Drinks chains and shopping-centre operators want to sell fresh milk tea where a staffed counter doesn't pay. They need an automated milk tea kiosk that they can order from a catalogue. It takes orders, fills and seals each cup, and hands it over without staff. Customers should see their drink being made. An attendant visits to refill and wash.

The menu needs at least eight liquids, four toppings, warm tapioca pearls, syrups, granules and ice. The kiosk stands indoors on a tiled floor and is moved a few times in its life. Spills are sticky, and everything near the drinks is washed daily. Nobody may reach powered machinery through the pickup opening.

The maker builds vending and catering equipment. It has sheet-metal, machining, woodworking, printing, coating and assembly shops, and regular suppliers of castings, mouldings, extrusions, springs, glass, electronics, drives and catering appliances.

| Item | Target or limit |
|---|---|
| Volume | 100 a year |
| Plan, without door swing and air space | 2.0 × 2.0 m |
| Height | 2.7 m at most |
| Mass, without ingredients | 1,200 kg at most |
| Supply | 220 V, 4,700 W at most |
| Cup handler's payload at its tool mounting | 3 kg |
| Tool mounting | ISO 9409-1-50-4-M6 |
| Cup | 700 ml polypropylene, rim 95 mm, height 178 mm, film-sealed |
| Ordering screen | 32 inch touch computer, VESA 200 |
| Time for a drink with 450 ml of liquid | 90 s at most |
| Stock between visits | 150 drinks |
| Room temperature | up to 32 °C |
| Closing force on a customer's hand | 50 N at most |
| Cost to build | aim for US$30,000 |

The designer's answer:

**Getting one cup to every station**

The cup has to visit a cup dispenser, ice, dosers, liquids, a sealer and the pickup point. A conveyor would fix the order of the stations, and each would need its own lift or nozzle drive. A gantry could visit them in any order, but the cup magazines reach 1,892 mm and the doser outlets sit at 936 mm. Its mast would hang about a metre down among hoppers. (I count heights from the booth's datum, 40 mm above the tiles.) I choose a six-axis arm in the middle, which reaches in under the stations from the side.

Most stations stand on decks 720 mm high, on either side of a 600 mm aisle that leads to the rear service door. The arm stands at the front of the aisle with its foot at 600 mm, so its shoulder is at 850 mm. Most cups are gripped near that height, so little reach is lost to climbing. With links of 280 + 280 mm, 80 mm from wrist to flange and 185 mm to the cup's axis, the straight arm puts a cup 825 mm out. The end topping doser is 804 mm away. That margin is thin, and it fixes where the racks may stand.

**What each joint carries**

The worst static case is 3 kg at the flange with the arm level and straight. I estimate 8.7 kg of arm beyond the shoulder, centred 0.37 m out.

- J2, shoulder: 3 × 9.81 × 0.64 + 8.7 × 9.81 × 0.37 = 50 N m, against 52 rated.
- J3, elbow: 3 × 9.81 × 0.36 = 10.6 N m, plus about 9 for the forearm and wrist, against 24.
- J5, wrist: 3 × 9.81 × 0.08 = 2.4 N m, plus about 0.4 for the wrist itself, against 5.4. J4 sees the same when the wrist is bent sideways, against 7.8.
- J6: a 0.7 kg cup hanging 50 mm below the grip gives 0.34 N m when tipped, against 3.7.
- J1 carries no weight in torque. At roughly 3 kg m² its rated 24 N m gives 8 rad/s², so it reaches 176 degrees a second in 0.4 s.

Hollow strain wave reducers with frameless motors drive J1 to J4. J2's motor gives 1.25 × 100 = 125 N m before losses. The hollow shafts let one 4 mm loom run from driver to driver inside the arm, away from splashes. J5 and J6 use small servos with flat reducers. J1, J2, J3 and J5 have brakes; J2's holds 0.6 × 100 = 60 N m. J4 and J6 have none: the cup normally lies in one upright plane with both axes, where its weight hardly turns them. Under the pearl warmer the wrist bends sideways, though, so J4 needs a brake too, or proof that it holds without power.

The links are milled from 6061 aluminium. Castings would need patterns and the same bores machined afterwards, which 100 arms a year don't repay. The pedestal is a 120 mm square steel tube, and two floor bearers run under its foot.

The gripper closes two curved fingers below the cup's rim. Its force control stops at 8 N a pad. At a friction of 0.5 the two pads hold 8 N against the cup's 6.9, and the wider rim would catch on them if it slipped.

**Portions**

Each liquid except the syrups has its own peristaltic pump and spout, so flavours don't mix and each line can be flushed by itself. At 15 ml/s, 450 ml takes 30 s and leaves 60 s for the rest.

A flap valve would pass whatever happens to flow while it is open. For toppings and granules I use a rotor with one pocket, 50 ml or 10 ml, which carries down one portion a turn. A soft silicone seat, drawn 0.4 mm into the rotor, seals the hopper. I estimate its drag at 3.1 N m at worst, against the worm motor's 3.5. That needs an early test.

A 20 mm plunger drives syrup: 5 ml is 16 mm of travel. The full canister's head is 0.43 m × 1,300 kg/m³ × 9.81 = 0.055 bar, below the 0.1 bar at which the nozzle's valve opens.

Cups drop from two magazines. In each, a toothed ring keeps four printed cams in step, so a single motor serves all four. The magazine mouths are only 58 mm below the ceiling. The deep canopy therefore also serves as a loft: with a lid pushed aside, half a sleeve of cups can stand over the magazine.

**A hatch to keep hands out**

The pickup door rises to shut, driven by a rack and a 45 mm pinion. The motor's rated 0.5 N m gives 22 N, against 8 N for the door's weight, and a current limit holds the peak at 40 N. A soft edge turns the door back at a touch. A solenoid bolt can enter only the shut door, and the arm, pumps and sealer have power only while that bolt is home. Two stop buttons and a coded switch on the service door stop the arm, pumps, dosers, droppers, sealer, compressor and hatch; cooling stays on.

**Letting the heat out**

The ice maker's condenser is the largest source, about 580 W. Left to blow into the booth, it would breathe its own warm air. A sealed duct takes that air through the right wall. With a tenth leaking back and 640 W from everything else, 700 W remains. Four fans, counted at half their free flow, move 370 m³/h, or about 119 W/K: a rise of 6 K. Air enters through 120 low slots, 0.096 m² in all. They are 8 mm wide, too narrow for a finger.

**Building a hundred a year**

The cost aim rules out press tools and large moulds. A bolted aluminium profile frame would be lighter, but the mass limit doesn't ask for that, and it would still need skins. I weld a frame of sawn steel tube and stitch 2 mm laser-cut, folded steel onto it, then powder coat. Coating wouldn't last under daily washing, so decks, doser racks and spouts are stainless 304. Doser bodies and rotors are machined acetal. The doser seats do get a mould, because there are eight in each kiosk. Freezer, ice maker, sealer, warmers, compressor, pumps and screen are bought.

The frame is welded and coated first, then the ledge, panes and hatch go on. The cold store and decks come in through the open top, then fans, duct seal and ice maker, then the tanks below. The arm is built on a bench and lowered onto its pedestal. The canopy follows with four M8 bolts, whose wide sleeves allow 4 mm of weld error, and the roof sheets close it. In service the tanks slide out into the aisle, two screws free each doser, and the electrical cabinet opens from outside, away from the wet side.

**Against the brief**

- Plan: met, 1,785 × 1,695 mm over the poster, canopy, sign and stop button, of 2,000 × 2,000.
- Height: met, 2,440 mm from the tiles, of 2,700.
- Mass: met, about 1,000 kg of 1,200. Full, the booth weighs about 1,170 kg, and on uneven tiles it may rock on two of its four castors, with 585 kg on each. Castors for 400 kg would be overloaded by nearly half, so these bear 750 kg each. The bearer above one then takes 5.74 kN × 0.2 × 1.38 / 1.58 = 1.0 kN m, which is 120 N/mm² in its 50 × 3 mm tube, about half the yield strength.
- Supply: met in steady running, with little to spare. Appliances take 3,430 W, and the three DC supplies at full output and 90% efficiency 1,170 W: 4,600 W, or 4,670 W at 85%. The compressor and the cooling units take more for a moment as they start. That can pass 4,700 W, so the peaks must be added up, and the hot bucket held off if need be.
- Payload: to be tested. At full stretch the shoulder has only about 2 N m to spare, so the arm must be weighed, and the reducers' tilting loads checked with their supplier. At the cup's axis, 3 kg would put 7.8 N m on J5, above its rating; a full cup and gripper stay well below.
- Tool mounting and screen: met, with four M6 threads on a 50 mm circle, and 32 inches on VESA 200.
- Cup: its 95 mm rim passes the magazines' 98 mm bore and rests on the sealer's 90 mm nest, and the fingers close below it. Whether the cams always drop just one is to be tested.
- Menu: met, with nine liquids and hot water, five toppings, pearls, two syrups, two granules and ice. Only four of the liquids are chilled; the others and the toppings must keep at up to 38 °C, which limits the choice. Whether the buyer's recipes allow that is open; if not, the cold store must grow.
- Drink time: to be tested. Pouring takes 30 s and each doser turn 6 s; moves, ice and sealing must be timed.
- Stock: missed in part. There are 170 cups, but 80 portions of pearls, 65 of each granule and 40 of any one topping. The liquids suffice if all nine run down evenly: besides hot water, 4 × 10 + 5 × 7 = 75 l fills 150 cups with 450 ml and leaves a tenth for dregs. With 3.7 l in each of the five unchilled containers it would be 130 cups at most, so these hold 7 l and fill the floor below the pumps. A question for the buyer: how many of the 150 drinks take pearls, granules, the same liquid or the same topping?
- Room temperature: to be tested. The estimate is 38 °C inside, so the appliances need a rating of about 43 °C, which their suppliers must confirm.
- Closing force: 40 N by the current limit, to be tested. If the limit failed, a motor like the cup droppers', with a peak of 1.4 N m, could give 62 N. The hatch therefore has one of the same size but geared faster, which stalls at 1 N m. True to a tenth, that gives 1.1 / 0.0225 = 49 N at most.
- Reach through the hatch: missed as drawn, and otherwise to be tested. The hatch's own pinion keeps its power 66 mm below the opening, within a finger's reach behind the door, and needs a cover that isn't in the model yet. The arm, pumps, dosers and droppers are off while the hatch is open. A long arm might still reach the sealer's tray, 0.86 m behind the opening, so the bolt's contacts cut the sealer's power too. Its supplier must confirm that it then starts again by itself, and reheating its die counts in the drink time.
- View: met for liquids and sealing, through a window 765 mm wide. The screen wall and the pier beside it hide the magazines, the ice maker and the dosers from straight ahead; sight lines must be checked.
- Washing: to be tested on the arm's seals.
- Cost: not costed; quotes and shop hours must be added up. Sawn tube, folded sheet, repeated motors and almost no moulds serve it.

The ice maker's front edge stands 110 mm from a deck rail. On the 2 mm sheet alone, a simple strip sum gives 3.5 mm of sag, enough to lean the machine off its duct seal. Two 40 mm square tubes, welded between the rails, must therefore run under the machine from front to back; they aren't drawn yet. With 30 kg on the middle of each, they would bend by 0.02 mm.

design.py (build123d, millimetres) builds the pieces and their assembly, and ends with product, the parts list, where each made piece names the folder of its shop programs. Its other words: bodies: what moves as one, the first standing still; joins: how the copies of a body hold; joints: a tree, each at 0 in the pose drawn; stops: copies that meet at the end of a range; loops: pins that close a linkage; couples: gears, screws, belts and cables; followers: pushed along until they touch; cables: drawn only; order: each copy with the way it comes from, and how far; show: about six seconds of the product at work; yearly: how many are made in a year; spec: the ratings, loads, sizes and flows of such a product; drives: what moves each axis; tools: tool points with their payload. Part 1 of 6:

FILE: design.py
"""Robot milk tea kiosk: a welded steel booth in which a six-axis arm fills, seals and serves cups."""

from contextlib import contextmanager
from math import acos, atan, atan2, cos, degrees, hypot, pi, radians, sin, tan
from types import SimpleNamespace as Sizes

from build123d import *


# ---- Booth. Its datum lies below the plinth's front left corner, 40 above the floor.
GROUND_Z = -40
WIDTH, DEPTH, HEIGHT = 1700, 1660, 2400
SKIN, TUBE, WALL = 2, 40, 3
RIM_H, RIM_W, SIDE_W, EAVE_W = 60, 40, 60, 100
PLINTH_Z, FLOOR_Z, FLOOR_T, CANOPY_Z = 80, 140, 3, 1950
ROOF_Z = HEIGHT - 6  # under the roof sheets and their screws
TOP_RIM_Z = ROOF_Z - RIM_H
LOWER_RIM_X, TOP_RIM_X = 1735, 1680
LEFT, FRONT, RIGHT, REAR = 60, 95, 1660, 1620  # outer faces of the walls
POST, PIER_X, PIER_FACE, PIER_Y = 60, 1440, 15, 1025
IN_LEFT, IN_FRONT = LEFT + SKIN + TUBE / 2, FRONT + SKIN + TUBE / 2  # centre lines of the frame
IN_RIGHT, IN_REAR = RIGHT - SKIN - TUBE / 2, REAR - SKIN - TUBE / 2
HEAD_Z = CANOPY_Z - TUBE
SEAM_Y = 820  # seam of the right wall
BEARER, BEARER_Y = 50, (122, 260, 610, 710, 1060, 1400, 1595)  # the first and the last lie under the front and rear posts
CASTOR_AT = [(x, y) for x in (260, WIDTH - 260) for y in (BEARER_Y[1], BEARER_Y[-2])]
CASTOR = Sizes(h=119, w=100, t=6, holes=80, pad=110, pad_t=8)
PAD_HOLES, PAD_W, PAD_T = 60, 90, 6  # of the canister stand
JOIST_X, CRUSH_D, FLOAT_D = (350, 850, 1450), 14, 20
CANOPY_BOLTS = [(x, y) for x in JOIST_X[::2] for y in (IN_FRONT, IN_REAR)]
LEDGE_Z, LEDGE_LOW, LEDGE_H, LEDGE_D, STEP_X = 740, 500, 60, 80, (230, 705)  # centre lines
LEDGE_TOP, LEDGE_SCREW_Z = LEDGE_Z + LEDGE_H / 2, 730
LEDGE_SCREW_X, LEDGE_SCREW_Y = (160, 800, 1100, 1420), (240, 570, 900)
STRIP_LEADS = [(1300, LEDGE_Z - 35), (680, LEDGE_LOW - 35), (180, LEDGE_Z - 35)]
GLASS_T, GLASS_LAP, SILL_Z, WINDOW_X, WINDOW_TOP = 6, 20, 785, 885, 1727
BEAD, BEAD_Z, BEAD_SCREWS = 15, (795, 1725), (65, 465, 865)
SILL_BEAD_Y, SILL_BEAD_SCREWS = (175, 965), (65, 395, 725)
FASCIA_IN, FASCIA_RIGHT, FASCIA_R, FASCIA_LEG = 25, 1642, 20, 85
SLAT_H, SLAT_T, SLAT_PITCH, SLAT_FRONT, SLAT_REAR = 50, 15, 67, 500, 120
SLAT_Z = [2040 + SLAT_PITCH * k for k in range(5)]
SLAT_SCREW_X, SLAT_SCREW_Y = 440, (400, 1200)
BOARD_X, BOARD_W, BOARD_H, BOARD_D = 833, 580, 322, 24
SIGN = Sizes(w=285, h=285, r=142.5, deep=30, at=(270, 2166), screws=[(-70, -22.5), (70, -22.5), (0, 44.5)])
POSTER = Sizes(w=495, h=905, r=50, deep=45, at=(1322, 1328), screws=[(u, v) for u in (-180, 180) for v in (-380, 380)])
SCREEN = Sizes(w=500, h=860, r=35, deep=42, at=(1150, 1280), screws=[(u, v) for u in (-170, 170) for v in (-390, 410)])
BOX_T, OPAL_T, GLOW_T, GLOW_U = 1.5, 3, 12, 232
PICTURE, PICTURE_UP, MONITOR, VESA = (393, 698), 29, (430, 735), 200  # 32 inch panel, VESA 200
CAMERA_U, CAMERA_D = 206, 7
BEZEL_SCREWS, SCREEN_LEAD = [(u, v) for u in (-195, 195) for v in (-417.5, 417.5)], (0, -435)
MENU_X, MENU_TOP, MENU_H, MENU_TILT = (60, 1432), (15, 1937), 227, 12
MENU_SCREWS = [(u, v) for u in (-666, -222, 222, 666) for v in (-97, 97)]
HATCH_X, HATCH_Z, HATCH_FRAME, HATCH_OPEN, HATCH_T = sum(STEP_X) / 2, 865, (300, 305), (200, 220), 20
TONGUE_W, TONGUE_TOP = 280, 1008
FLAP, FLAP_Z, FLAP_LIFT, FLAP_PLAY = (240, 340, 8), 410, 230, 0.5  # the hatch door, down
GUIDE_IN, GUIDE_OUT, GUIDE_D, GUIDE_Z = 110, 138, 29, (395, 995)
GUIDE_SCREW_U, GUIDE_SCREW_Z, BRIDGE_SCREW_Z = 129, (500, 780, 950), (640, 690)
SENSOR_Y, SENSOR_Z, SENSOR_EYE = 19, (430, 430 + FLAP_LIFT, 815), 14
SAFETY_EDGE, BOLT = (216, 15), Sizes(u=-20, d=10, reach=22.5, stroke=8, screws=52)
HATCH_MODULE, HATCH_TEETH, RACK_TEETH, RACK_U, RACK_W, RACK_H, PINION_Z = 1.5, 30, 58, 96, 10, 14, 665
DOOR_X, DOOR_Z, DOOR_D, HINGE_Z, LOCK_AT = (520, 1120), (145, 1905), 25, (450, 1600), (1080, 1050)
LOCK_GRIP, DOOR_STOP, DOOR_EARTH = 43, 15, [(460, 1250), (570, 1250)]
DECK_Z, DECK_EDGE = 720, 270
RAIL_X = (IN_LEFT + TUBE, DOOR_X[0] - TUBE / 2, DOOR_X[1] + TUBE / 2, IN_RIGHT - TUBE)
RAIL_Y, DECK_SCREW_Y = FRONT + POST, (300, 1045, 1540)
FRONT_DECK_SCREW_X = (580, 760, 940)
ROOF_SCREW_X, LOFT_WAY = (100, 760, 920, 1580), (1595, 1550)
LAMP_AT = [(x, y) for x in (560, 1140) for y in (560, 1100)]
LOFT_OPEN, LOFT_OPEN_AT = (300, 230), (1255, 355)  # headroom for filling the cup magazines
EXHAUST_AT, FAN_HOLES, COVER_EARTH = [(SEAM_Y + u, 1750) for u in (220, 90, -90, -220)], 105, (-100, -300)
FAN_W, FAN_BORE, FAN_WIRE, FAN_RINGS = 120, 116, 1.6, range(10, 51, 8)  # 120 mm fans and their wire guards
CABINET_FAN, EXHAUST_FAN = Sizes(deep=25, flange=4, hub=44, blades=7, chord=26), Sizes(deep=38, flange=5, hub=54, blades=5, chord=34)
SLOT, GRILLE_PITCH = (100, 8), 14  # air slots, too narrow for a finger
INTAKE = Sizes(left=290, z=330, columns=3, rows=20)  # low in the rear wall, on each side of the service door
DUCT = Sizes(w=320, h=480, z=1180, rim=20, column=90, rows=32)  # from the ice maker's condenser through the right wall, astride the post at its seam
DUCT_SEAL = Sizes(w=14, h=12, inset=4, r=25)
CABINET = Sizes(x=1365, z=1087, w=400, h=730, front=1450)
ENTRY = Sizes(w=52, h=72, r=6, u=156, high=96, columns=6, rows=7, pitch=(8, 9))  # the cable entry plates in the cabinet's floor
PANEL_SCREWS = [(u, v) for u in (-172, 172) for v in (-300, 300)]
COVER_W, COVER_H, COVER_D, COVER_LOCK = CABINET.w + 20, CABINET.h + 20, 20, (141, 0)
COVER_HINGES, HINGE_STUDS, HINGE_SCREWS = [(COVER_W / 2 + 9, v) for v in (-250, 250)], [(-20, 0), (-33, 0)], [(6, -18), (6, 18)]
PANEL_H, FAN_AT, STOP_AT, RESET_AT, INNER_STOP_AT = 18, (0, 230), (-90, 20), (-90, -50), (-60, 45)
MAINS_U, MAINS_H, EARTH_H, SWITCH_HOLES = -86, 80, 90, 48
GLAND_AT, SWITCH_AT, EARTH_AT = (CABINET.x - MAINS_U, 500), (CABINET.x - MAINS_U, 630), (1320, 640)
DECK_WAY, VALVES_AT, WARMER_AT = (1540, 1400), (1530, 1290), (1455, 1120)
GUARD = Sizes(x=1040, z=1880, flag=22, switch=10, tag=6, screws=30)  # the service door's coded switch
PAY, STRAW, UNIT_IN, UNIT_OUT = Sizes(w=170, h=420, at=(245, 1250)), Sizes(w=230, h=300, at=(470, 1190)), 110, 40  # on the right wall
TAPPER, PILOT, CLEAR = 4.2, 3.3, 5  # ST4.2 tapping screws
PITCH = {2.5: 0.45, 3: 0.5, 4: 0.7, 5: 0.8, 6: 1, 8: 1.25, 12: 1.75, 20: 1.5, 22: 1.5}
CLINCH = {3: (4.2, 6.3, 1.5), 4: (5.4, 7.9, 2), 5: (6.4, 8.7, 2)}  # self-clinching nuts: hole, body, height
PASS = {2.5: 2.9, 3: 3.4, 4: 4.5, 5: 5.5, 6: 6.6, 8: 9}

# ---- Arm. In each link's frame X runs forward and the pitch axes lie along Y.
ARM_AT = (860, 660, 600)
SHOULDER_Z, UPPER_ARM, FOREARM, WRIST, TOOL = 250, 280, 280, 80, 185
SWING, LEAN, FOLD = -20, 30, 28
BASE_W, BASE_R, BASE_H, BASE_WALL, FOOT_T = 126, 18, 165, 7, 12
FOOT, FOOT_HOLES, FOOT_PINS = (164, 146), (140, 120), 146  # the foot is narrow enough for a vise
PEDESTAL_W, PEDESTAL_TOP, PEDESTAL_FOOT = 120, 15, 8
HAND_HOLE, HAND_HOLE_Z, HAND_HOLE_SCREWS = (86, 200), 290, 224  # reaches J1's driver and plug
TABLE_Z, TABLE_PILOT, SHOULDER_FOOT = 197, 72, 8
SHOULDER_SCREWS, SHOULDER_PIN = [(x, y) for x in (-55, 55) for y in (-12, 12)], (56, 0)
SHOULDER_R, ELBOW_R, ROLL_R, BARREL_WALL, CAP_Y, CAP_H, GASKET_T, GASKET_GAP = 50, 46, 40, 8, 42, 23, 1, 0.8
LINK_Y, LINK_FLOOR, LINK_BACK, LINK_WAIST, LINK_WALL, LINK_COVER = -68, -74.5, -92, 32, 12, 8
REGISTER, SLIP, LEAD_IN = 2, 0.04, 0.4  # depth, play and chamfer of the pilots on the reducers' outputs
ELBOW_NOSE, ROLL_SEAT, ROLL_ROOM, ROLL_SPIGOT, ROLL_SCREWS_X = 74, 138, 60, 70, 67.5
FORK_X = 157  # J4's output face, from the elbow
FORK = Sizes(reach=FOREARM - FORK_X, half=34, left=38, right=-44, gap=31.5, root=66, motor=40.5, cover=78)
WRIST_HALF, WRIST_BACK, WRIST_FRONT, ADAPTER_T, WRIST_SCREWS = 30.5, 44, 35, 8.5, 47
WRIST_SEAT, TOOL_LEAD, GRIP_LEAD, PLUG_WAY = 32.02, 20, 14, 12
ANGLED_PLUG = Sizes(d=10, high=16, nose=21)  # from the socket's mouth to the lead's axis, and along that to the tip
# Hollow strain wave units with their frameless motors, by frame size
DRIVE = {
    14: Sizes(od=74, ft=7, pcd=64, n=8, body=54, depth=26, out=19, low=-32.5, bore=14, shaft=18, outd=45, opcd=34, on=8, om=3, ind=27, ipcd=20.5,
              stator=50, stack=8, coil=4, gap=35, rim=1.6, seat=26, neck=12, wall=19, end=28, pillar=8, barrel=ROLL_R, ratio=80, torque=7.8, motor=0.25, grams=(483, 142, 74, 85, 33)),
    17: Sizes(od=84, ft=7, pcd=74, n=12, body=64, depth=28.5, out=20, low=-35.5, bore=19, shaft=24, outd=54, opcd=40, on=12, om=3, ind=32, ipcd=25.5,
              stator=60, stack=10, coil=4.5, gap=43, rim=1.8, seat=33, neck=12, wall=19, end=28, pillar=20, barrel=ELBOW_R, ratio=100, torque=24, motor=0.5, grams=(680, 200, 120, 140, 54)),
    20: Sizes(od=95, ft=8, pcd=84, n=12, body=74, depth=25.5, out=19, low=-31.5, bore=21, shaft=26, outd=62, opcd=46, on=8, om=4, ind=34, ipcd=27.5,
              stator=70, stack=18, coil=5, gap=51, rim=2, seat=40, neck=21, wall=27, end=36, pillar=20, barrel=SHOULDER_R, ratio=100, torque=52, motor=1.25, grams=(938, 276, 120, 271, 113)),
}
STACK_AT = 2  # like a drive's neck, wall and end, it is measured back from the reducer's input end
TAIL_D, TAIL_BORE, TAIL_SEAT, RING_SEAT, SLEEVE_D, SLEEVE_WALL = 12, 9, 21.02, 11, 8, 0.5
TIGHT = 0.01  # m5 seats of the bearings' inner rings
BRAKE_D, BRAKE_H, BRAKE_PCD = 40, 12, 33
DRIVER_D, DRIVER_BORE, DRIVER_PCD, DRIVER_GAP, PCB_T = 56, 10, 49, 6, 1.6
DRIVER_PLUGS = {"A": (2, 19), "B": (2, -19), "motor": (-20.6, 0), "brake": (17, 0), "encoder": (0, 22)}
FLAT = Sizes(od=55, long=26.5, ring=17, nose=42, out=31, pcd=49, opcd=24)  # flat strain wave unit 14
SERVO = Sizes(w=40, long=66, braked=88, pilot=30, pcd=46, shaft=8, reach=25)  # 40 mm servo flange
PULLEY_TEETH, BELT_PITCH, BELT_W, PULLEY_Y = 22, 3, 6, -56
PULLEY_R = PULLEY_TEETH * BELT_PITCH / (2 * pi) - 0.4
FLANGE_D, FLANGE_PCD, FLANGE_PILOT, FLANGE_T = 63, 50, 31.5, 10  # ISO 9409-1-50-4-M6
GRIP = Sizes(d=66, long=46, head=6, shelf=100, cross=62, pin=(67, 8), lever=(90, 8), pivot=(92, 24), stroke=5, squeeze=0.7, t=8, link=3, pivot_screw=8.5, link_screw=3.3, r=46.5)
CUP = Sizes(rim=95, top=89, foot=58, h=175, lip=2.5, above=35, nest=6, count=85)

# ---- Stations
SPOUT_X, SPOUT_Y = 170, [290 + 45 * k for k in range(10)]
SPOUT = Sizes(d=12, wall=3, rise=180, r=65, angle=150, tip=25, foot=45, socket=10)
TRAY_AT, TRAY, TRAY_T, DRAIN_AT, DRAIN_D, DRAIN_H = (325, 495), (170, 490, 20), 1, (60, 200), 8, 25
PUMP_X, PUMP_Y, PUMP_AT = 330, 490, [(47.5 * (k - 4.5), -105 - 90 * (k % 2)) for k in range(10)]
FEED_RACK, FEED_T, FEED_Y, FEED_AT = (180, 200), 4, 770, [(-45, -60), (45, -60)]  # water pumps of the hot bucket and the ice maker
FREEZER_AT, FREEZER = (110, 770), (365, 760, 530, 35)
CONTAINER_AT = [(x, y) for x in (180, 395) for y in (310, 480, 650)]
BUCKET_AT, COMPRESSOR_AT = (1400, 620), (1390, 380)
WASTE_AT, TANK_AT, FLOAT_AT = (1340, 960), [(1340, 1140), (1340, 1320)], (18, 0)  # they slide out into the aisle, between the service door and the arm
SEALER_AT, SEALER_NEST, SEALER_STROKE, ICE_AT = (330, 1100), -75, 135, (1270, 808)
NEST_Z, LIFTER = 215, Sizes(lift=65, drop=67, flat=3, ramp=120, roller=14, posts=112)  # the sealer's cup lifter
ICE = Sizes(deep=340, w=415, h=725, inlet=(210, 160), inlet_rows=16, outlet_rows=30)  # its condenser draws at both sides and blows out at the back
SEALER_FEET, ICE_FEET = [(u, v) for u in (-100, 100) for v in (40, 260)], [(u, v) for u in (40, 280) for v in (-170, 170)]
CANISTER_AT, CANISTER_TURN = [(1286, 1350), (1430, 1350)], -130
CANISTER = Sizes(d=108, wall=1.5, z=1050, base=35, h=275, pipe=22, bend=45, drop=35, reach=125, barrel=34, bore=20, screws=80)
VALVE = Sizes(low=-44, seat=-26, top=64, nozzle=18, stroke=25, lift=24, plunger=53, seal=41.5)  # the seat stops the cylinder short of its stroke
STAND_AT = (sum(x for x, _ in CANISTER_AT) / 2, CANISTER_AT[0][1])
TOPPING_AT, GRANULE_AT, DOSER_PITCH = (1490, 352), (1066, 205), 96
DOSER = Sizes(z=980, web=42, wide=94, half=44, flats=45, blank=124, seat=54, seal=62, above=74, tube=90, wall=2, rotor=76, long=73, throat=50, outlet=58, squeeze=0.4, tall=340, short=118)
DOSER_SCREWS, DOG = [(-38, 33), (38, 33)], Sizes(w=16, long=40, t=6, at=8)
WORM = Sizes(box=(58, 40, 33), end=18, d=31.5, long=52, boss=13, shaft=8, flat=3, reach=15, holes=[(u, v) for u in (-35, 13) for v in (-15, 15)])
DROPPER_AT, DROPPER_Z, SHELF_T = [(1165, 300), (1345, 300)], 1330, 3
DROPPER = Sizes(module=1.25, ring=96, pinion=16, cam=24.5, core=21, high=25, ledge=11, top=16, tube=104, wall=3, plate=164, pillars=144, magazine=545)
CAM_PCD = DROPPER.module * (DROPPER.ring + DROPPER.pinion)
GEARMOTOR = Sizes(d=37, long=58, boss=12, shaft=6, flat=2.5, reach=18, holes=28)
SCALE_AT, CELL_SCREWS = (HATCH_X, 190), [(-47.5, 0), (-62.5, 0)]
MAIN_PCB = Sizes(w=110, h=90, at=(-88, 250), plugs={"supply": (-41, -39), "hatch": (-26, -39), "motor": (-11, -39), "open": (12, -39), "shut": (26, -39), "cup": (40, -39),
                                                   "computer": (-40, 39), "arm": (-26, 39), "sub": (-12, 39), "safe": (14, 39), "scale": (32, 39), "sealer": (-48, 28), "edge": (-48, 17),
                                                   "bolt": (48, -28), "ice": (48, -17), "hot": (48, -6), "cold": (48, 7), "waste": (48, 18), "drip": (48, 29)})
CHANNELS = [f"pump {k}" for k in range(1, 13)] + ["valve 1", "valve 2", "straw"], [f"doser {k}" for k in range(1, 9)] + ["dropper 1", "dropper 2"]
SUB_PCB = Sizes(w=170, h=90, at=(63, 250), plugs={"supply": (-78, -10), "bus": (-79, 12), **{name: (9 * k - 72 + 9 * (k > 7), -39) for k, name in enumerate(CHANNELS[0])},
                                                 **{name: (14 * k - 68 + 10 * (k > 4), 39) for k, name in enumerate(CHANNELS[1])}})
SUPPLIES = {"48 V": Sizes(w=225, h=124, t=41, at=(0, -130)), "24 V": Sizes(w=215, h=115, t=30, at=(0, 0)), "12 V": Sizes(w=129, h=97, t=30, at=(-76, 125))}
CONTROLLER, DIN_V, DIN_LONG = Sizes(w=130, h=100, t=50, at=(74, 125)), -265, 310
DIN_SIZES = {"Breaker": (36, 85, 76), "Contactor": (45, 77, 95), "Safety relay": (22.5, 99, 90), "Terminal row": (100, 56, 50), "Fuse row": (22.5, 62, 60)}

X, Y, Z = Vector(1, 0, 0), Vector(0, 1, 0), Vector(0, 0, 1)
ADD, CUT, KEEP = Mode.ADD, Mode.SUBTRACT, Mode.INTERSECT
AXES = {"x": (Plane.YZ, X), "y": (Plane.XZ, Y), "z": (Plane.XY, Z)}
FEATURES = []  # the sawn, turned and drilled features of the pieces built so far, for the machine programs


# ---- Features. Each works on the part that is being built.
def ring(pcd, count, start=0):
    return [(pcd / 2 * cos(radians(start + 360 * k / count)), pcd / 2 * sin(radians(start + 360 * k / count))) for k in range(count)]


def square(w, h=None):
    return [(u * w / 2, v * (h or w) / 2) for u in (-1, 1) for v in (-1, 1)]


def on(axis, level, spots):
    """Points of a sketch across an axis, in space."""
    return [{"x": (level, u, v), "y": (u, level, v), "z": (u, v, level)}[axis] for u, v in spots]


def across(axis, level):
    plane, way = AXES[axis]
    return Plane(way * level, plane.x_dir, plane.z_dir)


def outline(plane, corners):
    """A closed sketch; a corner's third number is its radius."""
    with BuildSketch(plane) as sketch:
        Polygon(*[c[:2] for c in corners], align=None)
        for c in corners:
            if len(c) > 2 and c[2]:
                fillet(sketch.vertices().sort_by_distance((c[0], c[1], 0))[0], c[2])
    return sketch.sketch


def prism(axis, corners, start, end, mode=ADD):
    extrude(outline(across(axis, start), corners), end - start, dir=AXES[axis][1], mode=mode)


def slab(axis, w, h, r, start, end, at=((0, 0),), mode=ADD):
    """Rectangles with corner radius r, extruded along an axis."""
    with BuildSketch(across(axis, start)) as sketch:
        with Locations(*at):
            if w == h == 2 * r:
                Circle(r)
            elif r:
                RectangleRounded(w, h, r)
            else:
                Rectangle(w, h)
    extrude(sketch.sketch, end - start, dir=AXES[axis][1], mode=mode)


def disc(axis, d, start, end, at=((0, 0),), mode=ADD):
    slab(axis, d, d, d / 2, start, end, at, mode)


def block(x0, x1, y0, y1, z0, z1, mode=ADD):
    prism("z", [(x0, y0), (x1, y0), (x1, y1), (x0, y1)], z0, z1, mode)


def turned(profile, axis="z", mode=ADD):
    """Revolves a profile of (diameter, place along the axis[, corner radius])."""
    way = AXES[axis][1]
    out = Y if axis == "x" else X
    revolve(outline(Plane((0, 0, 0), out, out.cross(way)), [(p[0] / 2, *p[1:]) for p in profile]), Axis((0, 0, 0), way), mode=mode)
    if mode == ADD:
        FEATURES.append({"kind": "turned", "profile": profile})


def drill(d, points, way, depth, kind="drill", **more):
    with Locations(*[Plane(p, z_dir=way).location for p in points]):
        Cylinder(d / 2, depth, align=(Align.CENTER, Align.CENTER, Align.MIN), mode=CUT)
    FEATURES.append({"kind": kind, "d": d, "points": points, "way": tuple(way), "depth": depth, **more})


def ream(d, points, way, depth, through=True):
    drill(d, points, way, depth, "ream", through=through)
    if not through:
        drill(d - 0.2, points, way, depth + 1, "core")


def tap(d, points, way, depth, through=False):
    drill(d, points, way, depth, "tap", through=through)
    if not through:
        drill(d - PITCH[d], points, way, depth + 3 * PITCH[d], "core")


def groove(d, cord, level, squeeze=1 / 6):
    """For an O-ring that seals in a bore of d, squeezed by this share of its cord."""
    floor, low, high = round(d - 2 * cord * (1 - squeeze), 1), level - 0.7 * cord, level + 0.7 * cord
    turned([(floor, low), (d, low), (d, high), (floor, high)], mode=CUT)
    FEATURES.append({"kind": "groove", "d": d, "floor": floor, "ends": (low, high)})


def pilot(d, mouth, way):
    """The recess that centres a link on a reducer's output of d."""
    r, up = (d + SLIP) / 2, (Align.CENTER, Align.CENTER, Align.MIN)
    with Locations(Plane(mouth, z_dir=way)):
        Cylinder(r, REGISTER, align=up, mode=CUT)
        Cone(r + LEAD_IN, r, LEAD_IN, align=up, mode=CUT)


def zero_marks(points, way):  # those on the two sides of an axis face each other at its zero
    drill(2, points, way, 1, "sink")


def folded(axis, path, t, start, end, r=None):
    """Sheet that lies to the left of a path, bent to the inside radius r at each corner."""
    r, points = r or t, [Vector(*p) for p in path]
    ways = [(b - a).normalized() for a, b in zip(points, points[1:])]
    face, back = [], []
    for p, a, b in zip(points, [ways[0], *ways], [*ways, ways[-1]]):
        turn, q = a.cross(b).Z, p + Z.cross(a + b) * t / (1 + a.dot(b))
        face.append((p.X, p.Y, (r + t * (turn > 0)) * (a is not b)))
        back.append((q.X, q.Y, (r + t * (turn < 0)) * (a is not b)))
    prism(axis, face + back[::-1], start, end)


def pan(w, h, deep, t):
    """A tray on z = 0 with four flanges folded up and relieved corners."""
    relief = 2.5 * t
    folded("y", [(-w / 2, deep), (-w / 2, 0), (w / 2, 0), (w / 2, deep)], t, relief - h / 2, h / 2 - relief)
    folded("x", [(-h / 2, deep), (-h / 2, 0), (h / 2, 0), (h / 2, deep)], t, relief - w / 2, w / 2 - relief)


def teeth(module, count, start, end, backlash, turn=0, mode=ADD):
    """A 20 degree involute spur gear about Z, with a tooth at the angle turn."""
    pitch = module * count / 2
    base, root, tip = pitch * cos(radians(20)), pitch - 1.25 * module, pitch + module
    unwound = lambda r: tan(acos(min(base / r, 1))) - acos(min(base / r, 1))
    half = lambda r: (pi * module / 2 - backlash) / (2 * pitch) + unwound(pitch) - unwound(r)
    point = lambda side, r: (r * cos(half(r)), side * r * sin(half(r)))
    low = max(base, root - 0.1)
    with BuildSketch(mode=Mode.PRIVATE) as tooth:
        with BuildLine():
            for side in (-1, 1):
                ThreePointArc(*[point(side, r) for r in (low, pitch, tip)])
            Line(point(-1, tip), point(1, tip))
            Polyline(point(-1, low), point(-1, root - 0.3), point(1, root - 0.3), point(1, low))
        make_face()
    with BuildSketch(Plane.XY.offset(start)) as sketch:
        Circle(root)
        with PolarLocations(0, count, turn):
            add(tooth.sketch)
    extrude(sketch.sketch, end - start, dir=Z, mode=mode)


# ---- Plain kinds of piece
def box_tube(length, w=TUBE, h=TUBE, holes=(), start=(0, 0), end=(0, 0), wall=WALL):
    """Steel tube along X. start, end: slopes of the cuts across Y and Z. holes: (diameter, points, way, depth)."""
    with BuildPart() as part:
        slab("x", w, h, wall + 1, -w - h, length + w + h)
        slab("x", w - 2 * wall, h - 2 * wall, 1, -w - h, length + w + h, mode=CUT)
        split(bisect_by=Plane((0, 0, 0), z_dir=(1, -start[0], -start[1])), keep=Keep.TOP)
        split(bisect_by=Plane((length, 0, 0), z_dir=(1, -end[0], -end[1])), keep=Keep.BOTTOM)
        for hole in holes:
            drill(*hole)
    FEATURES.append({"kind": "sawn", "axis": "X", "section": {"type": "box", "w": w, "h": h, "wall": wall, "r": wall + 1}, "length": length, "start": start, "end": end})
    return part.part


def round_tube(d, wall, length):
    with BuildPart() as part:
        disc("z", d, 0, length)
        disc("z", d - 2 * wall, 0, length, mode=CUT)
    FEATURES.append({"kind": "sawn", "axis": "Z", "section": {"type": "tube", "d": d, "wall": wall}, "length": length})
    return part.part


def plate(w, h, r, t, holes=(), window=None):
    """A flat blank on z = 0. holes: (diameter, spots). window: (w, h, r, height of its middle)."""
    with BuildPart() as part:
        slab("z", w, h, r, 0, t)
        for d, spots in holes:
            disc("z", d, 0, t, spots, CUT)
        if window:
            slab("z", *window[:3], 0, t, [(0, window[3])], CUT)
    return part.part


def revolved(profile):
    with BuildPart() as part:
        turned(profile)
    return part.part


# ---- Standard parts
def make_cap_screw(d, length):
    head, key = {2.5: (4.5, 2), 3: (5.5, 2.5), 4: (7, 3), 5: (8.5, 4), 6: (10, 5), 8: (13, 6)}[d]
    with BuildPart() as part:
        turned([(0, -length), (d, -length), (d, 0), (head, 0), (head, d), (0, d)])
        prism("z", ring(key / cos(pi / 6), 6), 0.45 * d, d, CUT)
    return part.part


def make_tapping_screw(length):
    with BuildPart() as part:
        turned([(0, -length), (0.8, -length), (TAPPER, 3.4 - length), (TAPPER, 0), (8, 0), (8, 2), (5.2, 3.5), (0, 3.5)])
        slab("z", 4, 1, 0, 1.6, 3.5, mode=CUT)
        slab("z", 1, 4, 0, 1.6, 3.5, mode=CUT)
    return part.part


def make_set_screw(d, length):
    with BuildPart() as part:
        turned([(0, -length), (0.7 * d, -length), (d, 0.15 * d - length), (d, 0), (0, 0)])
        prism("z", ring(0.5 * d / cos(pi / 6), 6), -0.5 * d, 0, CUT)
    return part.part


def make_shoulder_screw(d, length, thread):
    with BuildPart() as part:
        turned([(0, -length - 1.5 * thread), (thread, -length - 1.5 * thread), (thread, -length), (d, -length), (d, 0), (d + 3.5, 0), (d + 3.5, 3), (0, 3)])
        prism("z", ring(0.5 * d / cos(pi / 6), 6), 1, 3, CUT)
    return part.part


def make_nut(d, flats, high):
    with BuildPart() as part:
        prism("z", ring(flats / cos(pi / 6), 6), 0, high)
        disc("z", d, 0, high, mode=CUT)
    return part.part


def make_lock_nut(d, flats, high, collar):
    with BuildPart() as part:
        prism("z", ring(flats / cos(pi / 6), 6), 0, high)
        turned([(0, high), (flats - 0.4, high), (flats - 1.4, collar), (0, collar)])
        disc("z", d, 0, collar, mode=CUT)
    return part.part


def make_clinch_nut(d):
    shank, body, high = CLINCH[d]
    return revolved([(d, -0.9), (shank, -0.9), (shank, 0), (body, 0), (body, high), (d, high)])


def make_o_ring(bore, cord):
    with BuildPart() as part:
        Torus((bore + cord) / 2, cord / 2)
    return part.part


def make_pillar(d, length):
    """Hexagon pillar, male below z = 0 and female at the top."""
    with BuildPart() as part:
        prism("z", ring((d + 2) / cos(pi / 6), 6), 0, length)
        disc("z", d, -1.5 * d, 0)
        disc("z", d, length - min(2 * d, length - 1), length, mode=CUT)
    return part.part


def make_dowel(d, length):
    return revolved([(0, 0), (d - 1, 0), (d, 0.8), (d, length - 0.8), (d - 1, length), (0, length)])


def make_bearing_ring(bore, outside, wide):
    return revolved([(bore, 0), (outside, 0), (outside, wide), (bore, wide)])


# ---- Plinth, frame and canopy rims
def make_corner_block():
    with BuildPart() as part:
        disc("z", 2 * RIM_W, 0, RIM_H)
        block(0, RIM_W, 0, RIM_W, 0, RIM_H, KEEP)
    return part.part


def make_plinth_tube():
    return box_tube(WIDTH - 2 * RIM_W, RIM_W, RIM_H)


def make_lower_rim_tube():
    return box_tube(LOWER_RIM_X - 2 * RIM_W, RIM_W, RIM_H)


def make_top_rim_tube():
    return box_tube(TOP_RIM_X - 2 * RIM_W, RIM_W, RIM_H, [(PILOT, [(x - RIM_W, 0, RIM_H / 2) for x in ROOF_SCREW_X], -Z, SKIN)], wall=SKIN)


def make_side_tube():
    return box_tube(DEPTH - 2 * RIM_W, SIDE_W, RIM_H)


def make_eave_tube():
    return box_tube(DEPTH - 2 * RIM_W, EAVE_W, RIM_H)


def make_floor_bearer():
    return box_tube(WIDTH - 2 * SIDE_W, BEARER, BEARER)


def tapped_pad(w, t, d, holes):
    with BuildPart() as part:
        slab("z", w, w, 5, 0, t)
        tap(d, on("z", 0, square(holes)), Z, t, through=True)
    return part.part


def make_castor_pad():
    return tapped_pad(CASTOR.pad, CASTOR.pad_t, 8, CASTOR.holes)


def make_stand_pad():
    return tapped_pad(PAD_W, PAD_T, 6, PAD_HOLES)


def make_stand_rail():
    return box_tube(RAIL_X[3] - RAIL_X[2] - TUBE)


def make_castor():
    top = CASTOR.h - CASTOR.t
    with BuildPart() as part:
        slab("z", CASTOR.w, CASTOR.w, 8, top, CASTOR.h)
        disc("z", PASS[8], top, CASTOR.h, square(CASTOR.holes), CUT)
        disc("z", 80, 92, top)
        prism("y", [(-60, 26, 8), (52, 26, 8), (52, 72, 11), (36, 92), (-40, 92), (-60, 72, 11)], -28, 28)
        disc("y", 75, -18, 18, [(38, 41)])
        disc("z", 18, 14, 26, [(-32, 0)])
        disc("z", 62, 0, 14, [(-32, 0)])
    return part.part


def make_floor_sheet():
    return plate(WIDTH / 2 - SIDE_W, DEPTH - 2 * RIM_W, 0, FLOOR_T)


def make_corner_post():
    at, off = [BEAD_Z[0] - FLOOR_Z + z for z in BEAD_SCREWS], POST / 2 - SKIN - GLASS_T - 9
    return box_tube(CANOPY_Z - FLOOR_Z, POST, POST, [(PILOT, [(x, -off, -POST / 2) for x in at], Z, SKIN), (PILOT, [(x, POST / 2, off) for x in at], -Y, SKIN)], wall=SKIN)


def make_post():
    return box_tube(HEAD_Z - FLOOR_Z)


def make_window_post():
    return box_tube(HEAD_Z - FLOOR_Z, holes=[(PILOT, [(BEAD_Z[0] - FLOOR_Z + z, -TUBE / 2, TUBE / 2 - GLASS_T - 9) for z in BEAD_SCREWS], Y, SKIN)], wall=SKIN)


def head_rail(start):
    return box_tube(RIGHT - 2 * SKIN - start, holes=[(CRUSH_D + 0.25, [(x - start, 0, TUBE / 2) for x in JOIST_X[::2]], -Z, TUBE)], wall=SKIN)


def make_front_head_rail():
    return head_rail(LEFT + POST)


def make_rear_head_rail():
    return head_rail(LEFT + SKIN)


def make_left_head_rail():
    return box_tube(IN_REAR - TUBE / 2 - RAIL_Y)


def make_right_head_rail():
    return box_tube(IN_REAR - IN_FRONT - TUBE)


def make_window_sill():
    return box_tube(PIER_Y - TUBE - RAIL_Y, holes=[(PILOT, [(SILL_BEAD_Y[0] - RAIL_Y + y, TUBE / 2 - GLASS_T - 9, TUBE / 2) for y in SILL_BEAD_SCREWS], -Z, SKIN)], wall=SKIN)


def make_deck_rail():
    return box_tube(IN_REAR - TUBE / 2 - RAIL_Y, holes=[(PILOT, [(y - RAIL_Y, 0, TUBE / 2) for y in DECK_SCREW_Y], -Z, SKIN)], wall=SKIN)


def make_cross_rail():
    return box_tube(DOOR_X[1] - DOOR_X[0], holes=[(PILOT, [(x - DOOR_X[0], 0, TUBE / 2) for x in FRONT_DECK_SCREW_X], -Z, SKIN)], wall=SKIN)


def make_deck_leg():
    return box_tube(DECK_Z - SKIN - TUBE - FLOOR_Z)


def make_ceiling_joist():
    return box_tube(DEPTH - 2 * RIM_W, holes=[(FLOAT_D + 0.25, [(y - RIM_W, 0, TUBE / 2) for y in (IN_FRONT, IN_REAR)], -Z, TUBE)])


def make_crush_sleeve():
    return round_tube(CRUSH_D, 1.5, TUBE)


def make_canopy_sleeve():  # its bolt may stand 4 off centre, which takes up the weldments' scatter
    return round_tube(FLOAT_D, 2, TUBE)


def make_roof_joist():
    return box_tube(DEPTH - 2 * RIM_W)


def make_pedestal_foot():
    return plate(220, 220, 10, PEDESTAL_FOOT)


def make_pedestal_column():
    tube = box_tube(ARM_AT[2] - FLOOR_Z - PEDESTAL_FOOT - PEDESTAL_TOP, PEDESTAL_W, PEDESTAL_W, [(20, [(40, 0, -PEDESTAL_W / 2)], Z, 5)], wall=5)
    with BuildPart() as part:
        add(tube)
        slab("y", *HAND_HOLE[::-1], 20, 0, PEDESTAL_W, [(HAND_HOLE_Z, 0)], CUT)
        tap(4, on("y", PEDESTAL_W / 2, about((HAND_HOLE_Z, 0), ring(HAND_HOLE_SCREWS, 2))), -Y, 5, through=True)
    return part.part


def make_pedestal_cover():
    return plate(HAND_HOLE[0] + 20, HAND_HOLE_SCREWS + 20, 10, SKIN, [(PASS[4], ring(HAND_HOLE_SCREWS, 2, 90))])


def make_pedestal_pad():
    with BuildPart() as part:
        slab("z", 180, 180, 12, -PEDESTAL_TOP, 0)
        disc("z", 100, -PEDESTAL_TOP, 0, mode=CUT)
        tap(8, on("z", 0, square(*FOOT_HOLES[::-1])), -Z, PEDESTAL_TOP, through=True)
        ream(6, on("z", 0, ring(FOOT_PINS, 2, 90)), -Z, PEDESTAL_TOP)
    return part.part


# ---- Skins. They are drawn from the booth's datum, so that all their openings come from one origin.
def about(centre, spots):
    return [(centre[0] + u, centre[1] + v) for u, v in spots]


def make_apron():
    left, right = HATCH_X - TONGUE_W / 2, HATCH_X + TONGUE_W / 2
    with BuildPart() as part:
        prism("y", [(LEFT + POST, FLOOR_Z), (PIER_X, FLOOR_Z), (PIER_X, LEDGE_TOP), (right, LEDGE_TOP), (right, TONGUE_TOP, 35),
                    (left, TONGUE_TOP, 35), (left, LEDGE_TOP), (LEFT + POST, LEDGE_TOP)], 0, SKIN)
        slab("y", *HATCH_OPEN, 18, 0, SKIN, [(HATCH_X, HATCH_Z)], CUT)
        disc("y", CLEAR, 0, SKIN, [(x, LEDGE_SCREW_Z) for x in LEDGE_SCREW_X], CUT)
        disc("y", CLEAR, 0, SKIN, [(HATCH_X + side * GUIDE_SCREW_U, z) for side in (-1, 1) for z in GUIDE_SCREW_Z], CUT)
        disc("y", 8, 0, SKIN, STRIP_LEADS, CUT)
    return part.part


def make_screen_wall():
    with BuildPart() as part:
        block(WINDOW_X, PIER_X, 0, SKIN, LEDGE_TOP, CANOPY_Z)
        disc("y", CLEAR, 0, SKIN, about(SCREEN.at, SCREEN.screws), CUT)
        disc("y", 7, 0, SKIN, about(SCREEN.at, about((0, PICTURE_UP), square(VESA))), CUT)
        disc("y", 20, 0, SKIN, about(SCREEN.at, [(0, -SCREEN.h / 2 + 40), (0, 500)]), CUT)  # cable ways
        disc("y", 8, 0, SKIN, about(SCREEN.at, [SCREEN_LEAD]), CUT)
        disc("y", PASS[6], 0, SKIN, about(SCREEN.at, BEZEL_SCREWS), CUT)
    return part.part


def make_front_header():
    return plate(WINDOW_X - LEFT - POST, CANOPY_Z - WINDOW_TOP + 15, 0, SKIN)


def make_side_header():
    return plate(PIER_Y - RAIL_Y, CANOPY_Z - WINDOW_TOP, 0, SKIN)


def make_side_panel():
    with BuildPart() as part:
        block(0, SKIN, RAIL_Y, PIER_Y, FLOOR_Z, SILL_Z + BEAD)
        disc("x", CLEAR, 0, SKIN, [(y, LEDGE_SCREW_Z) for y in LEDGE_SCREW_Y], CUT)
    return part.part


def make_side_jamb():
    return plate(TUBE + BEAD, WINDOW_TOP - SILL_Z - BEAD, 0, SKIN)


def make_black_panel():
    return plate(PIER_Y - FRONT - 4, LEDGE_Z - LEDGE_H / 2 - FLOOR_Z - 1, 0, BOX_T)


def vents(axis, start, end, centre, columns, rows, pitch=20):
    slab(axis, *SLOT, 0, start, end, about(centre, [(120 * (i - (columns - 1) / 2), pitch * (k - (rows - 1) / 2)) for i in range(columns) for k in range(rows)]), CUT)


def fan_holes(axis, start, end, centre):
    vents(axis, start, end, centre, 1, 5)
    disc(axis, PASS[4], start, end, about(centre, square(FAN_HOLES)), CUT)


def intake(x):
    vents("y", REAR - SKIN, REAR, (x, INTAKE.z), INTAKE.columns, INTAKE.rows, GRILLE_PITCH)


def air_outlets(side):
    """The condenser's grille and the fans' openings in the right wall, in front of its seam (-1) or behind it (1)."""
    fans = [at for at in EXHAUST_AT if side * (at[0] - SEAM_Y) > 0]
    vents("x", RIGHT - SKIN, RIGHT, (SEAM_Y + side * DUCT.column, DUCT.z), 1, DUCT.rows, GRILLE_PITCH)
    disc("x", FAN_BORE, RIGHT - SKIN, RIGHT, fans, CUT)
    disc("x", PASS[4], RIGHT - SKIN, RIGHT, [p for at in fans for p in about(at, square(FAN_HOLES))], CUT)


def make_left_pier():
    with BuildPart() as part:
        folded("z", [(DOOR_X[0], REAR), (0, REAR), (0, PIER_Y), (LEFT + SKIN, PIER_Y)], SKIN, FLOOR_Z, CANOPY_Z)
        disc("x", CLEAR, 0, SKIN, about(POSTER.at, POSTER.screws), CUT)
        disc("x", 20, 0, SKIN, about(POSTER.at, [(0, -POSTER.h / 2 + 40)]), CUT)
        intake(INTAKE.left)  # for the freezer
        disc("y", PASS[6], REAR - SKIN, REAR, DOOR_EARTH[:1], CUT)
    return part.part


def unit_studs(unit):
    return square(unit.w - 40, unit.h + 24)


def make_right_pier():
    with BuildPart() as part:
        folded("z", [(PIER_X, FRONT + SKIN), (PIER_X, PIER_FACE), (RIGHT, PIER_FACE), (RIGHT, SEAM_Y)], SKIN, FLOOR_Z, CANOPY_Z)
        for unit in (PAY, STRAW):
            slab("x", unit.w + 2, unit.h + 2, 3, RIGHT - SKIN, RIGHT, [unit.at], CUT)
            disc("x", PASS[5], RIGHT - SKIN, RIGHT, about(unit.at, unit_studs(unit)), CUT)
        air_outlets(-1)
    return part.part


def make_rear_wall():
    with BuildPart() as part:
        folded("z", [(RIGHT, SEAM_Y), (RIGHT, REAR), (DOOR_X[1], REAR)], SKIN, FLOOR_Z, CANOPY_Z)
        slab("y", CABINET.w - 20, CABINET.h - 20, 5, REAR - SKIN, REAR, [(CABINET.x, CABINET.z)], CUT)
        disc("y", PASS[6], REAR - SKIN, REAR, [p for hinge in about((CABINET.x, CABINET.z), COVER_HINGES) for p in about(hinge, HINGE_SCREWS)], CUT)
        disc("y", 12, REAR - SKIN, REAR, [SWITCH_AT], CUT)
        disc("y", PASS[4], REAR - SKIN, REAR, about(SWITCH_AT, square(SWITCH_HOLES)), CUT)
        disc("y", 20.4, REAR - SKIN, REAR, [GLAND_AT], CUT)  # M20 gland
        disc("y", PASS[6], REAR - SKIN, REAR, [EARTH_AT], CUT)
        intake(CABINET.x)
        air_outlets(1)
    return part.part


def make_duct_half():  # its rim lies flush with the post, against which its open side is welded
    with BuildPart() as part:
        pan(DUCT.w, DUCT.h, TUBE, BOX_T)
        slab("z", DUCT.w - 2 * DUCT.rim, DUCT.h - 2 * DUCT.rim, 10, 0, BOX_T, mode=CUT)
        split(bisect_by=Plane.YZ.offset(TUBE / 2), keep=Keep.TOP)
    return part.part


def make_duct_seal():
    s = DUCT_SEAL
    with BuildPart() as part:
        with BuildSketch():
            edge = RectangleRounded(DUCT.w - 2 * s.inset, DUCT.h - 2 * s.inset, s.r)
            offset(edge, -s.w, mode=CUT)
        extrude(amount=s.h)
        fillet(part.edges().group_by(Axis.Z)[-1], s.h / 2)
    return part.part

def make_service_door():
    with BuildPart() as part:
        pan(DOOR_X[1] - DOOR_X[0] - 8, DOOR_Z[1] - DOOR_Z[0], DOOR_D, SKIN)
        for d, (x, z) in ((22.4, LOCK_AT), (PASS[6], DOOR_EARTH[1])):
            disc("z", d, 0, SKIN, [(x - sum(DOOR_X) / 2, z - sum(DOOR_Z) / 2)], CUT)
    return part.part


def make_door_stop():
    return box_tube(300, DOOR_STOP, DOOR_STOP, wall=SKIN)


def make_switch_flag():
    low = GUARD.z - DOOR_Z[1] + SKIN
    with BuildPart() as part:
        folded("x", [(-6, 0), (-GUARD.flag, 0), (-GUARD.flag, low - 12)], SKIN, -22, 22)
        tap(3, on("y", -GUARD.flag, about((0, low), ring(GUARD.screws, 2))), Y, SKIN, through=True)
    return part.part


def make_switch_bracket():
    with BuildPart() as part:
        slab("z", 44, 70, 3, -SKIN, 0, [(0, 23)])
        tap(3, on("z", 0, ring(GUARD.screws, 2)), -Z, SKIN, through=True)
    return part.part


def make_guard_case(t):
    with BuildPart() as part:
        slab("z", 40, 18, 3, 0, t)
        disc("z", PASS[3], 0, t, ring(GUARD.screws, 2), CUT)
        disc("z", 6, t - 3, t, ring(GUARD.screws, 2), CUT)
    return part.part


def make_hinge_pin_half():
    with BuildPart() as part:
        turned([(0, -50), (16, -50, 5), (16, 0), (9, 0), (9, 30), (0, 30)])
        block(-22, 0, -10, -4, -44, -2)
    return part.part


def make_hinge_socket_half():
    with BuildPart() as part:
        disc("z", 16, 0, 50)
        block(0, 22, -10, -4, 2, 44)
        disc("z", 9.1, 0, 32, mode=CUT)
    return part.part


def make_lock_case(long):
    return revolved([(12.2, -long), (22, -long), (22, 0), (28, 0), (26, 4), (12.2, 4)])


def make_lock_spindle(grip):
    with BuildPart() as part:
        disc("z", 12, -grip, 4)
        slab("z", 8, 8, 0, -grip - 2.8, -grip)
        disc("z", 4, -grip - 2.8, 7 - grip, mode=CUT)
        slab("z", 2, 8, 0, 0, 4, mode=CUT)
    return part.part


def make_lock_tongue():
    with BuildPart() as part:
        slab("z", 66, 18, 4, -6, 0, [(-23, 0)])
        slab("z", 8.05, 8.05, 0, -3, 0, mode=CUT)
        disc("z", PASS[4], -6, 0, mode=CUT)
    return part.part


def make_front_pane():
    left, right, low, top = HATCH_X - TONGUE_W / 2 - 2, HATCH_X + TONGUE_W / 2 + 2, LEDGE_TOP - GLASS_LAP, WINDOW_TOP + GLASS_LAP
    with BuildPart() as part:
        prism("y", [(LEFT + POST + 2, low), (left, low), (left, TONGUE_TOP + 2, 15), (right, TONGUE_TOP + 2, 15), (right, low),
                    (WINDOW_X + GLASS_LAP - 2, low), (WINDOW_X + GLASS_LAP - 2, top), (LEFT + POST + 2, top)], 0, GLASS_T)
    return part.part


def make_side_pane():
    with BuildPart() as part:
        block(0, GLASS_T, RAIL_Y + 2, PIER_Y - TUBE - 2, SILL_Z, WINDOW_TOP + GLASS_LAP)
    return part.part


def bead(length, screws):
    with BuildPart() as part:
        prism("z", [(0, 0), (BEAD, 0), (BEAD, 2), (2, 2), (2, BEAD), (0, BEAD)], 0, length)
        drill(CLEAR, [(0, 9, z) for z in screws], X, 2)
    FEATURES.append({"kind": "sawn", "axis": "Z", "section": {"type": "angle", "w": BEAD, "h": BEAD, "wall": 2}, "length": length})
    return part.part


def make_glazing_bead():
    return bead(BEAD_Z[1] - BEAD_Z[0], BEAD_SCREWS)


def make_sill_bead():
    return bead(SILL_BEAD_Y[1] - SILL_BEAD_Y[0], SILL_BEAD_SCREWS)


# ---- Ledge
def ledge_holes(spots):
    return [(PILOT, on("y", LEDGE_D / 2, spots), -Y, SKIN)]


def make_ledge_left():
    return box_tube(STEP_X[0] - LEFT / 2, LEDGE_D, LEDGE_H, ledge_holes([(LEDGE_SCREW_X[0] - LEFT / 2, LEDGE_SCREW_Z - LEDGE_Z)]), (LEFT / LEDGE_D, 0), (0, 1), SKIN)


def make_ledge_drop():
    return box_tube(LEDGE_Z - LEDGE_LOW, LEDGE_D, LEDGE_H, (), (0, -1), (0, -1), SKIN)


def make_ledge_bottom():
    return box_tube(STEP_X[1] - STEP_X[0], LEDGE_D, LEDGE_H, ledge_holes(about((HATCH_X - STEP_X[0], 0), ring(2 * GUIDE_SCREW_U, 2))), (0, 1), (0, -1), SKIN)


def make_ledge_right():
    return box_tube(PIER_X - STEP_X[1], LEDGE_D, LEDGE_H, ledge_holes([(x - STEP_X[1], LEDGE_SCREW_Z - LEDGE_Z) for x in LEDGE_SCREW_X[1:]]), (0, -1), (0, 0), SKIN)


def make_ledge_side():
    start = FRONT - LEDGE_D / 2
    return box_tube(PIER_Y - start, LEFT, LEDGE_H, [(PILOT, [(y - start, -LEFT / 2, LEDGE_SCREW_Z - LEDGE_Z) for y in LEDGE_SCREW_Y], Y, SKIN)], (-LEDGE_D / LEFT, 0), (0, 0), SKIN)


def make_light_strip(length):
    return plate(length, 10, 0, 4)


# ---- Canopy
def ceiling(x0, x1):
    with BuildPart() as part:
        block(x0, x1, RIM_W, DEPTH - RIM_W, 0, SKIN)
        disc("z", FLOAT_D - 4, 0, SKIN, CANOPY_BOLTS, CUT)
        disc("z", 70, 0, SKIN, LAMP_AT, CUT)
        disc("z", PILOT, 0, SKIN, [p for lamp in LAMP_AT for p in about(lamp, ring(86, 2))], CUT)
        disc("z", 20, 0, SKIN, [LOFT_WAY], CUT)
        slab("z", *LOFT_OPEN, 20, 0, SKIN, [LOFT_OPEN_AT], CUT)
    return part.part


def make_loft_lid():  # pushed up and aside by hand
    return plate(LOFT_OPEN[0] + 30, LOFT_OPEN[1] + 30, 20, BOX_T)


def make_left_ceiling():
    return ceiling(SIDE_W, JOIST_X[1] - 12)


def make_right_ceiling():
    return ceiling(JOIST_X[1] - 12, LOWER_RIM_X - EAVE_W)


def make_downlight():
    with BuildPart() as part:
        turned([(0, -4), (100, -4), (100, 0), (68, 0), (68, 30), (0, 30)])
        disc("z", CLEAR, -4, 0, ring(86, 2), CUT)
    return part.part


def fascia_end():
    folded("z", [(FASCIA_IN, FASCIA_LEG), (FASCIA_IN, FASCIA_IN), (FASCIA_RIGHT, FASCIA_IN), (FASCIA_RIGHT, FASCIA_LEG)], SKIN, CANOPY_Z + RIM_H, TOP_RIM_Z, FASCIA_R - SKIN)


def make_front_fascia():
    with BuildPart() as part:
        fascia_end()
        disc("y", CLEAR, FASCIA_IN, FASCIA_IN + SKIN, [(x, z) for x in (FASCIA_IN + SLAT_SCREW_X, FASCIA_RIGHT - SLAT_SCREW_X) for z in SLAT_Z], CUT)
        disc("y", CLEAR, FASCIA_IN, FASCIA_IN + SKIN, about(SIGN.at, SIGN.screws), CUT)
        disc("y", 8, FASCIA_IN, FASCIA_IN + SKIN, about(SIGN.at, [(0, -SIGN.h / 2 + 50)]), CUT)
    return part.part


def make_rear_fascia():
    with BuildPart() as part:
        fascia_end()
    return part.part


def make_side_fascia():
    with BuildPart() as part:
        block(0, SKIN, FASCIA_LEG, DEPTH - FASCIA_LEG, CANOPY_Z + RIM_H, TOP_RIM_Z)
        slab("x", 10, CLEAR, 2, 0, SKIN, [(FASCIA_IN + y, z) for y in SLAT_SCREW_Y for z in SLAT_Z], CUT)  # slots let the acrylic grow
    return part.part


def make_slat():
    long = DEPTH - 2 * FASCIA_IN
    with BuildPart() as part:
        folded("z", [(SLAT_FRONT, 0), (0, 0), (0, long + 2), (SLAT_REAR, long + 2)], SLAT_T, -SLAT_H / 2, SLAT_H / 2, FASCIA_R)
        tap(4, [(SLAT_SCREW_X, 0, 0)], -Y, 9.5)
        tap(4, [(0, y, 0) for y in SLAT_SCREW_Y], -X, 9.5)
    return part.part


def make_centre_board():
    with BuildPart() as part:
        pan(BOARD_W, BOARD_H, BOARD_D, BOX_T)
    return part.part


def make_roof_sheet():
    w = TOP_RIM_X / 2
    with BuildPart() as part:
        prism("z", [(0, 6 - DEPTH / 2), (0, DEPTH / 2 - 6), (6 - w, DEPTH / 2 - 6, RIM_W - 6), (6 - w, 6 - DEPTH / 2, RIM_W - 6)], 0, SKIN)
        disc("z", CLEAR, 0, SKIN, [(x - w, side * (DEPTH - RIM_W) / 2) for x in ROOF_SCREW_X[:2] for side in (-1, 1)], CUT)
    return part.part


# ---- Light boxes: a back, a rolled band and a front ring, welded
def box_back(box, holes=(), cable=40, way=20):
    return plate(box.w - 2 * BOX_T, box.h - 2 * BOX_T, box.r - BOX_T, BOX_T, [(PILOT, box.screws), (way, [(0, cable - box.h / 2)]), *holes])


def box_band(box):
    with BuildPart() as part:
        slab("z", box.w, box.h, box.r, 0, box.deep)
        slab("z", box.w - 2 * BOX_T, box.h - 2 * BOX_T, box.r - BOX_T, 0, box.deep, mode=CUT)
        block(0, box.w, -0.2, 0.2, 0, box.deep, CUT)  # weld seam
    return part.part


def box_front(box, border, holes=()):
    return plate(box.w, box.h, box.r, BOX_T, holes, (box.w - 2 * border, box.h - 2 * border, box.r - border, 0))


def box_face(box, border):
    return plate(box.w - 2 * border, box.h - 2 * border, box.r - border, OPAL_T)


def make_sign_back():
    return box_back(SIGN, cable=50, way=8)


def make_sign_band():
    return box_band(SIGN)


def make_sign_front():
    return box_front(SIGN, 28)


def make_sign_face():
    return box_face(SIGN, 17.5)


def make_poster_back():
    return box_back(POSTER)


def make_poster_band():
    return box_band(POSTER)


def make_poster_front():
    return box_front(POSTER, 36)


def make_poster_face():
    return box_face(POSTER, 24)


def make_light_module():
    return plate(100, 40, 3, 6)


def make_screen_back():
    return box_back(SCREEN, [(7, about((0, PICTURE_UP), square(VESA))), (PASS[6], BEZEL_SCREWS)])


def make_screen_band():
    return box_band(SCREEN)


def make_screen_front():
    return box_front(SCREEN, 25, [(PASS[6], BEZEL_SCREWS)])


def make_screen_edge_light():
    with BuildPart() as part:
        slab("z", SCREEN.w, SCREEN.h, SCREEN.r, 0, GLOW_T)
        slab("z", SCREEN.w - 50, SCREEN.h - 50, 10, 0, GLOW_T, mode=CUT)
        tap(5, on("z", 0, BEZEL_SCREWS), Z, GLOW_T, through=True)
    return part.part


def make_screen_bezel():
    return plate(SCREEN.w - 16, SCREEN.h - 16, SCREEN.r - 8, OPAL_T, [(CAMERA_D + 1, [(CAMERA_U, PICTURE_UP)])], (PICTURE[0] + 2, PICTURE[1] + 2, 2, PICTURE_UP))


def make_touch_computer():
    deep = SCREEN.deep + GLOW_T
    with BuildPart() as part:
        slab("z", *MONITOR, 4, 0, deep - 1)
        slab("z", *PICTURE, 1, deep - 1, deep + 2)
        disc("z", CAMERA_D, deep - 1, deep + 4, [(CAMERA_U, 0)])
        disc("z", 6, 0, 12, square(VESA), CUT)
    return part.part


def menu_path():
    y, z = MENU_TOP
    low = (y + MENU_H * sin(radians(MENU_TILT)), z - MENU_H * cos(radians(MENU_TILT)))
    return [(FRONT, z), (y, z), low, (FRONT, low[1])]


def menu_frame():
    """The middle of the menu box's tilted face."""
    return Pos(sum(MENU_X) / 2, *MENU_TOP) * Rot(X=90 + MENU_TILT) * Pos(0, -MENU_H / 2, 0)


def make_menu_case():
    with BuildPart() as part:
        folded("x", menu_path(), BOX_T, MENU_X[0] + BOX_T, MENU_X[1] - BOX_T)
        with BuildSketch(Plane(menu_frame())):
            with GridLocations(444, 0, 3, 1):
                RectangleRounded(420, 165, 5)
            with Locations(*MENU_SCREWS):
                Circle(PILOT / 2)
        extrude(amount=-BOX_T, mode=CUT)
    return part.part


def make_menu_end():
    a, b, c, d = menu_path()
    with BuildPart() as part:
        prism("x", [a, (*b, 2 * BOX_T), (*c, 2 * BOX_T), d], 0, BOX_T)
    return part.part


def make_menu_face():
    return plate(MENU_X[1] - MENU_X[0] - 20, MENU_H - 16, 3, OPAL_T, [(6, MENU_SCREWS)])


# ---- Pickup hatch. Its inner pieces are drawn from the middle of the hatch on the apron's back, at the datum's level.
def make_hatch_frame():
    with BuildPart() as part:
        slab("z", *HATCH_FRAME, 45, 0, HATCH_T)
        slab("z", *HATCH_OPEN, 18, 0, HATCH_T, mode=CUT)
        tap(4, [(side * GUIDE_SCREW_U, z - HATCH_Z, 0) for side in (-1, 1) for z in GUIDE_SCREW_Z[1:]], Z, 11)
    return part.part


def make_hatch_bezel():
    return plate(HATCH_FRAME[0] - 18, HATCH_FRAME[1] - 18, 36, OPAL_T, window=(HATCH_OPEN[0] + 16, HATCH_OPEN[1] + 16, 24, 0))


def hatch_guide(side):
    with BuildPart() as part:
        block(*sorted((side * GUIDE_IN, side * GUIDE_OUT)), 0, GUIDE_D, *GUIDE_Z)
        slab("y", FLAP[0] + 2 * FLAP_PLAY, FLAP[1] + FLAP_LIFT, 3.5, 0, FLAP[2] + 2 * FLAP_PLAY, [(0, FLAP_Z + (FLAP[1] + FLAP_LIFT) / 2)], CUT)
        drill(CLEAR, [(side * GUIDE_SCREW_U, GUIDE_D, z) for z in GUIDE_SCREW_Z], -Y, GUIDE_D)
        drill(PILOT, [(side * GUIDE_SCREW_U, GUIDE_D, z) for z in BRIDGE_SCREW_Z], -Y, 14)
        if side < 0:
            drill(PILOT, [(-GUIDE_IN, SENSOR_Y, z) for z in SENSOR_Z], -X, 12)
    return part.part


def make_left_hatch_guide():
    return hatch_guide(-1)


def make_right_hatch_guide():
    return hatch_guide(1)


RACK_PITCH = pi * HATCH_MODULE
RACK_Z = (PINION_Z - (RACK_TEETH - 5.5) * RACK_PITCH, PINION_Z + 5.5 * RACK_PITCH)
RACK_SCREWS = [(RACK_U + 7.5, z) for z in (440, 670)]
MAGNET_AT = (6 - GUIDE_IN, SENSOR_Z[0] + SENSOR_EYE)
EDGE_Z = FLAP_Z + FLAP[1] - SAFETY_EDGE[1] / 2


def make_hatch_door():
    with BuildPart() as part:
        slab("y", *FLAP[:2], 4, 0, FLAP[2], [(0, FLAP_Z + FLAP[1] / 2)])
        disc("y", 10.1, 0, FLAP[2], [MAGNET_AT], CUT)
        disc("y", BOLT.d + 2, 0, FLAP[2], [(BOLT.u, PINION_Z - FLAP_LIFT)], CUT)
        slab("y", *SAFETY_EDGE, 0, 0, FLAP[2], [(0, EDGE_Z)], CUT)
        tap(3, on("y", FLAP[2], RACK_SCREWS), -Y, FLAP[2], through=True)
    return part.part
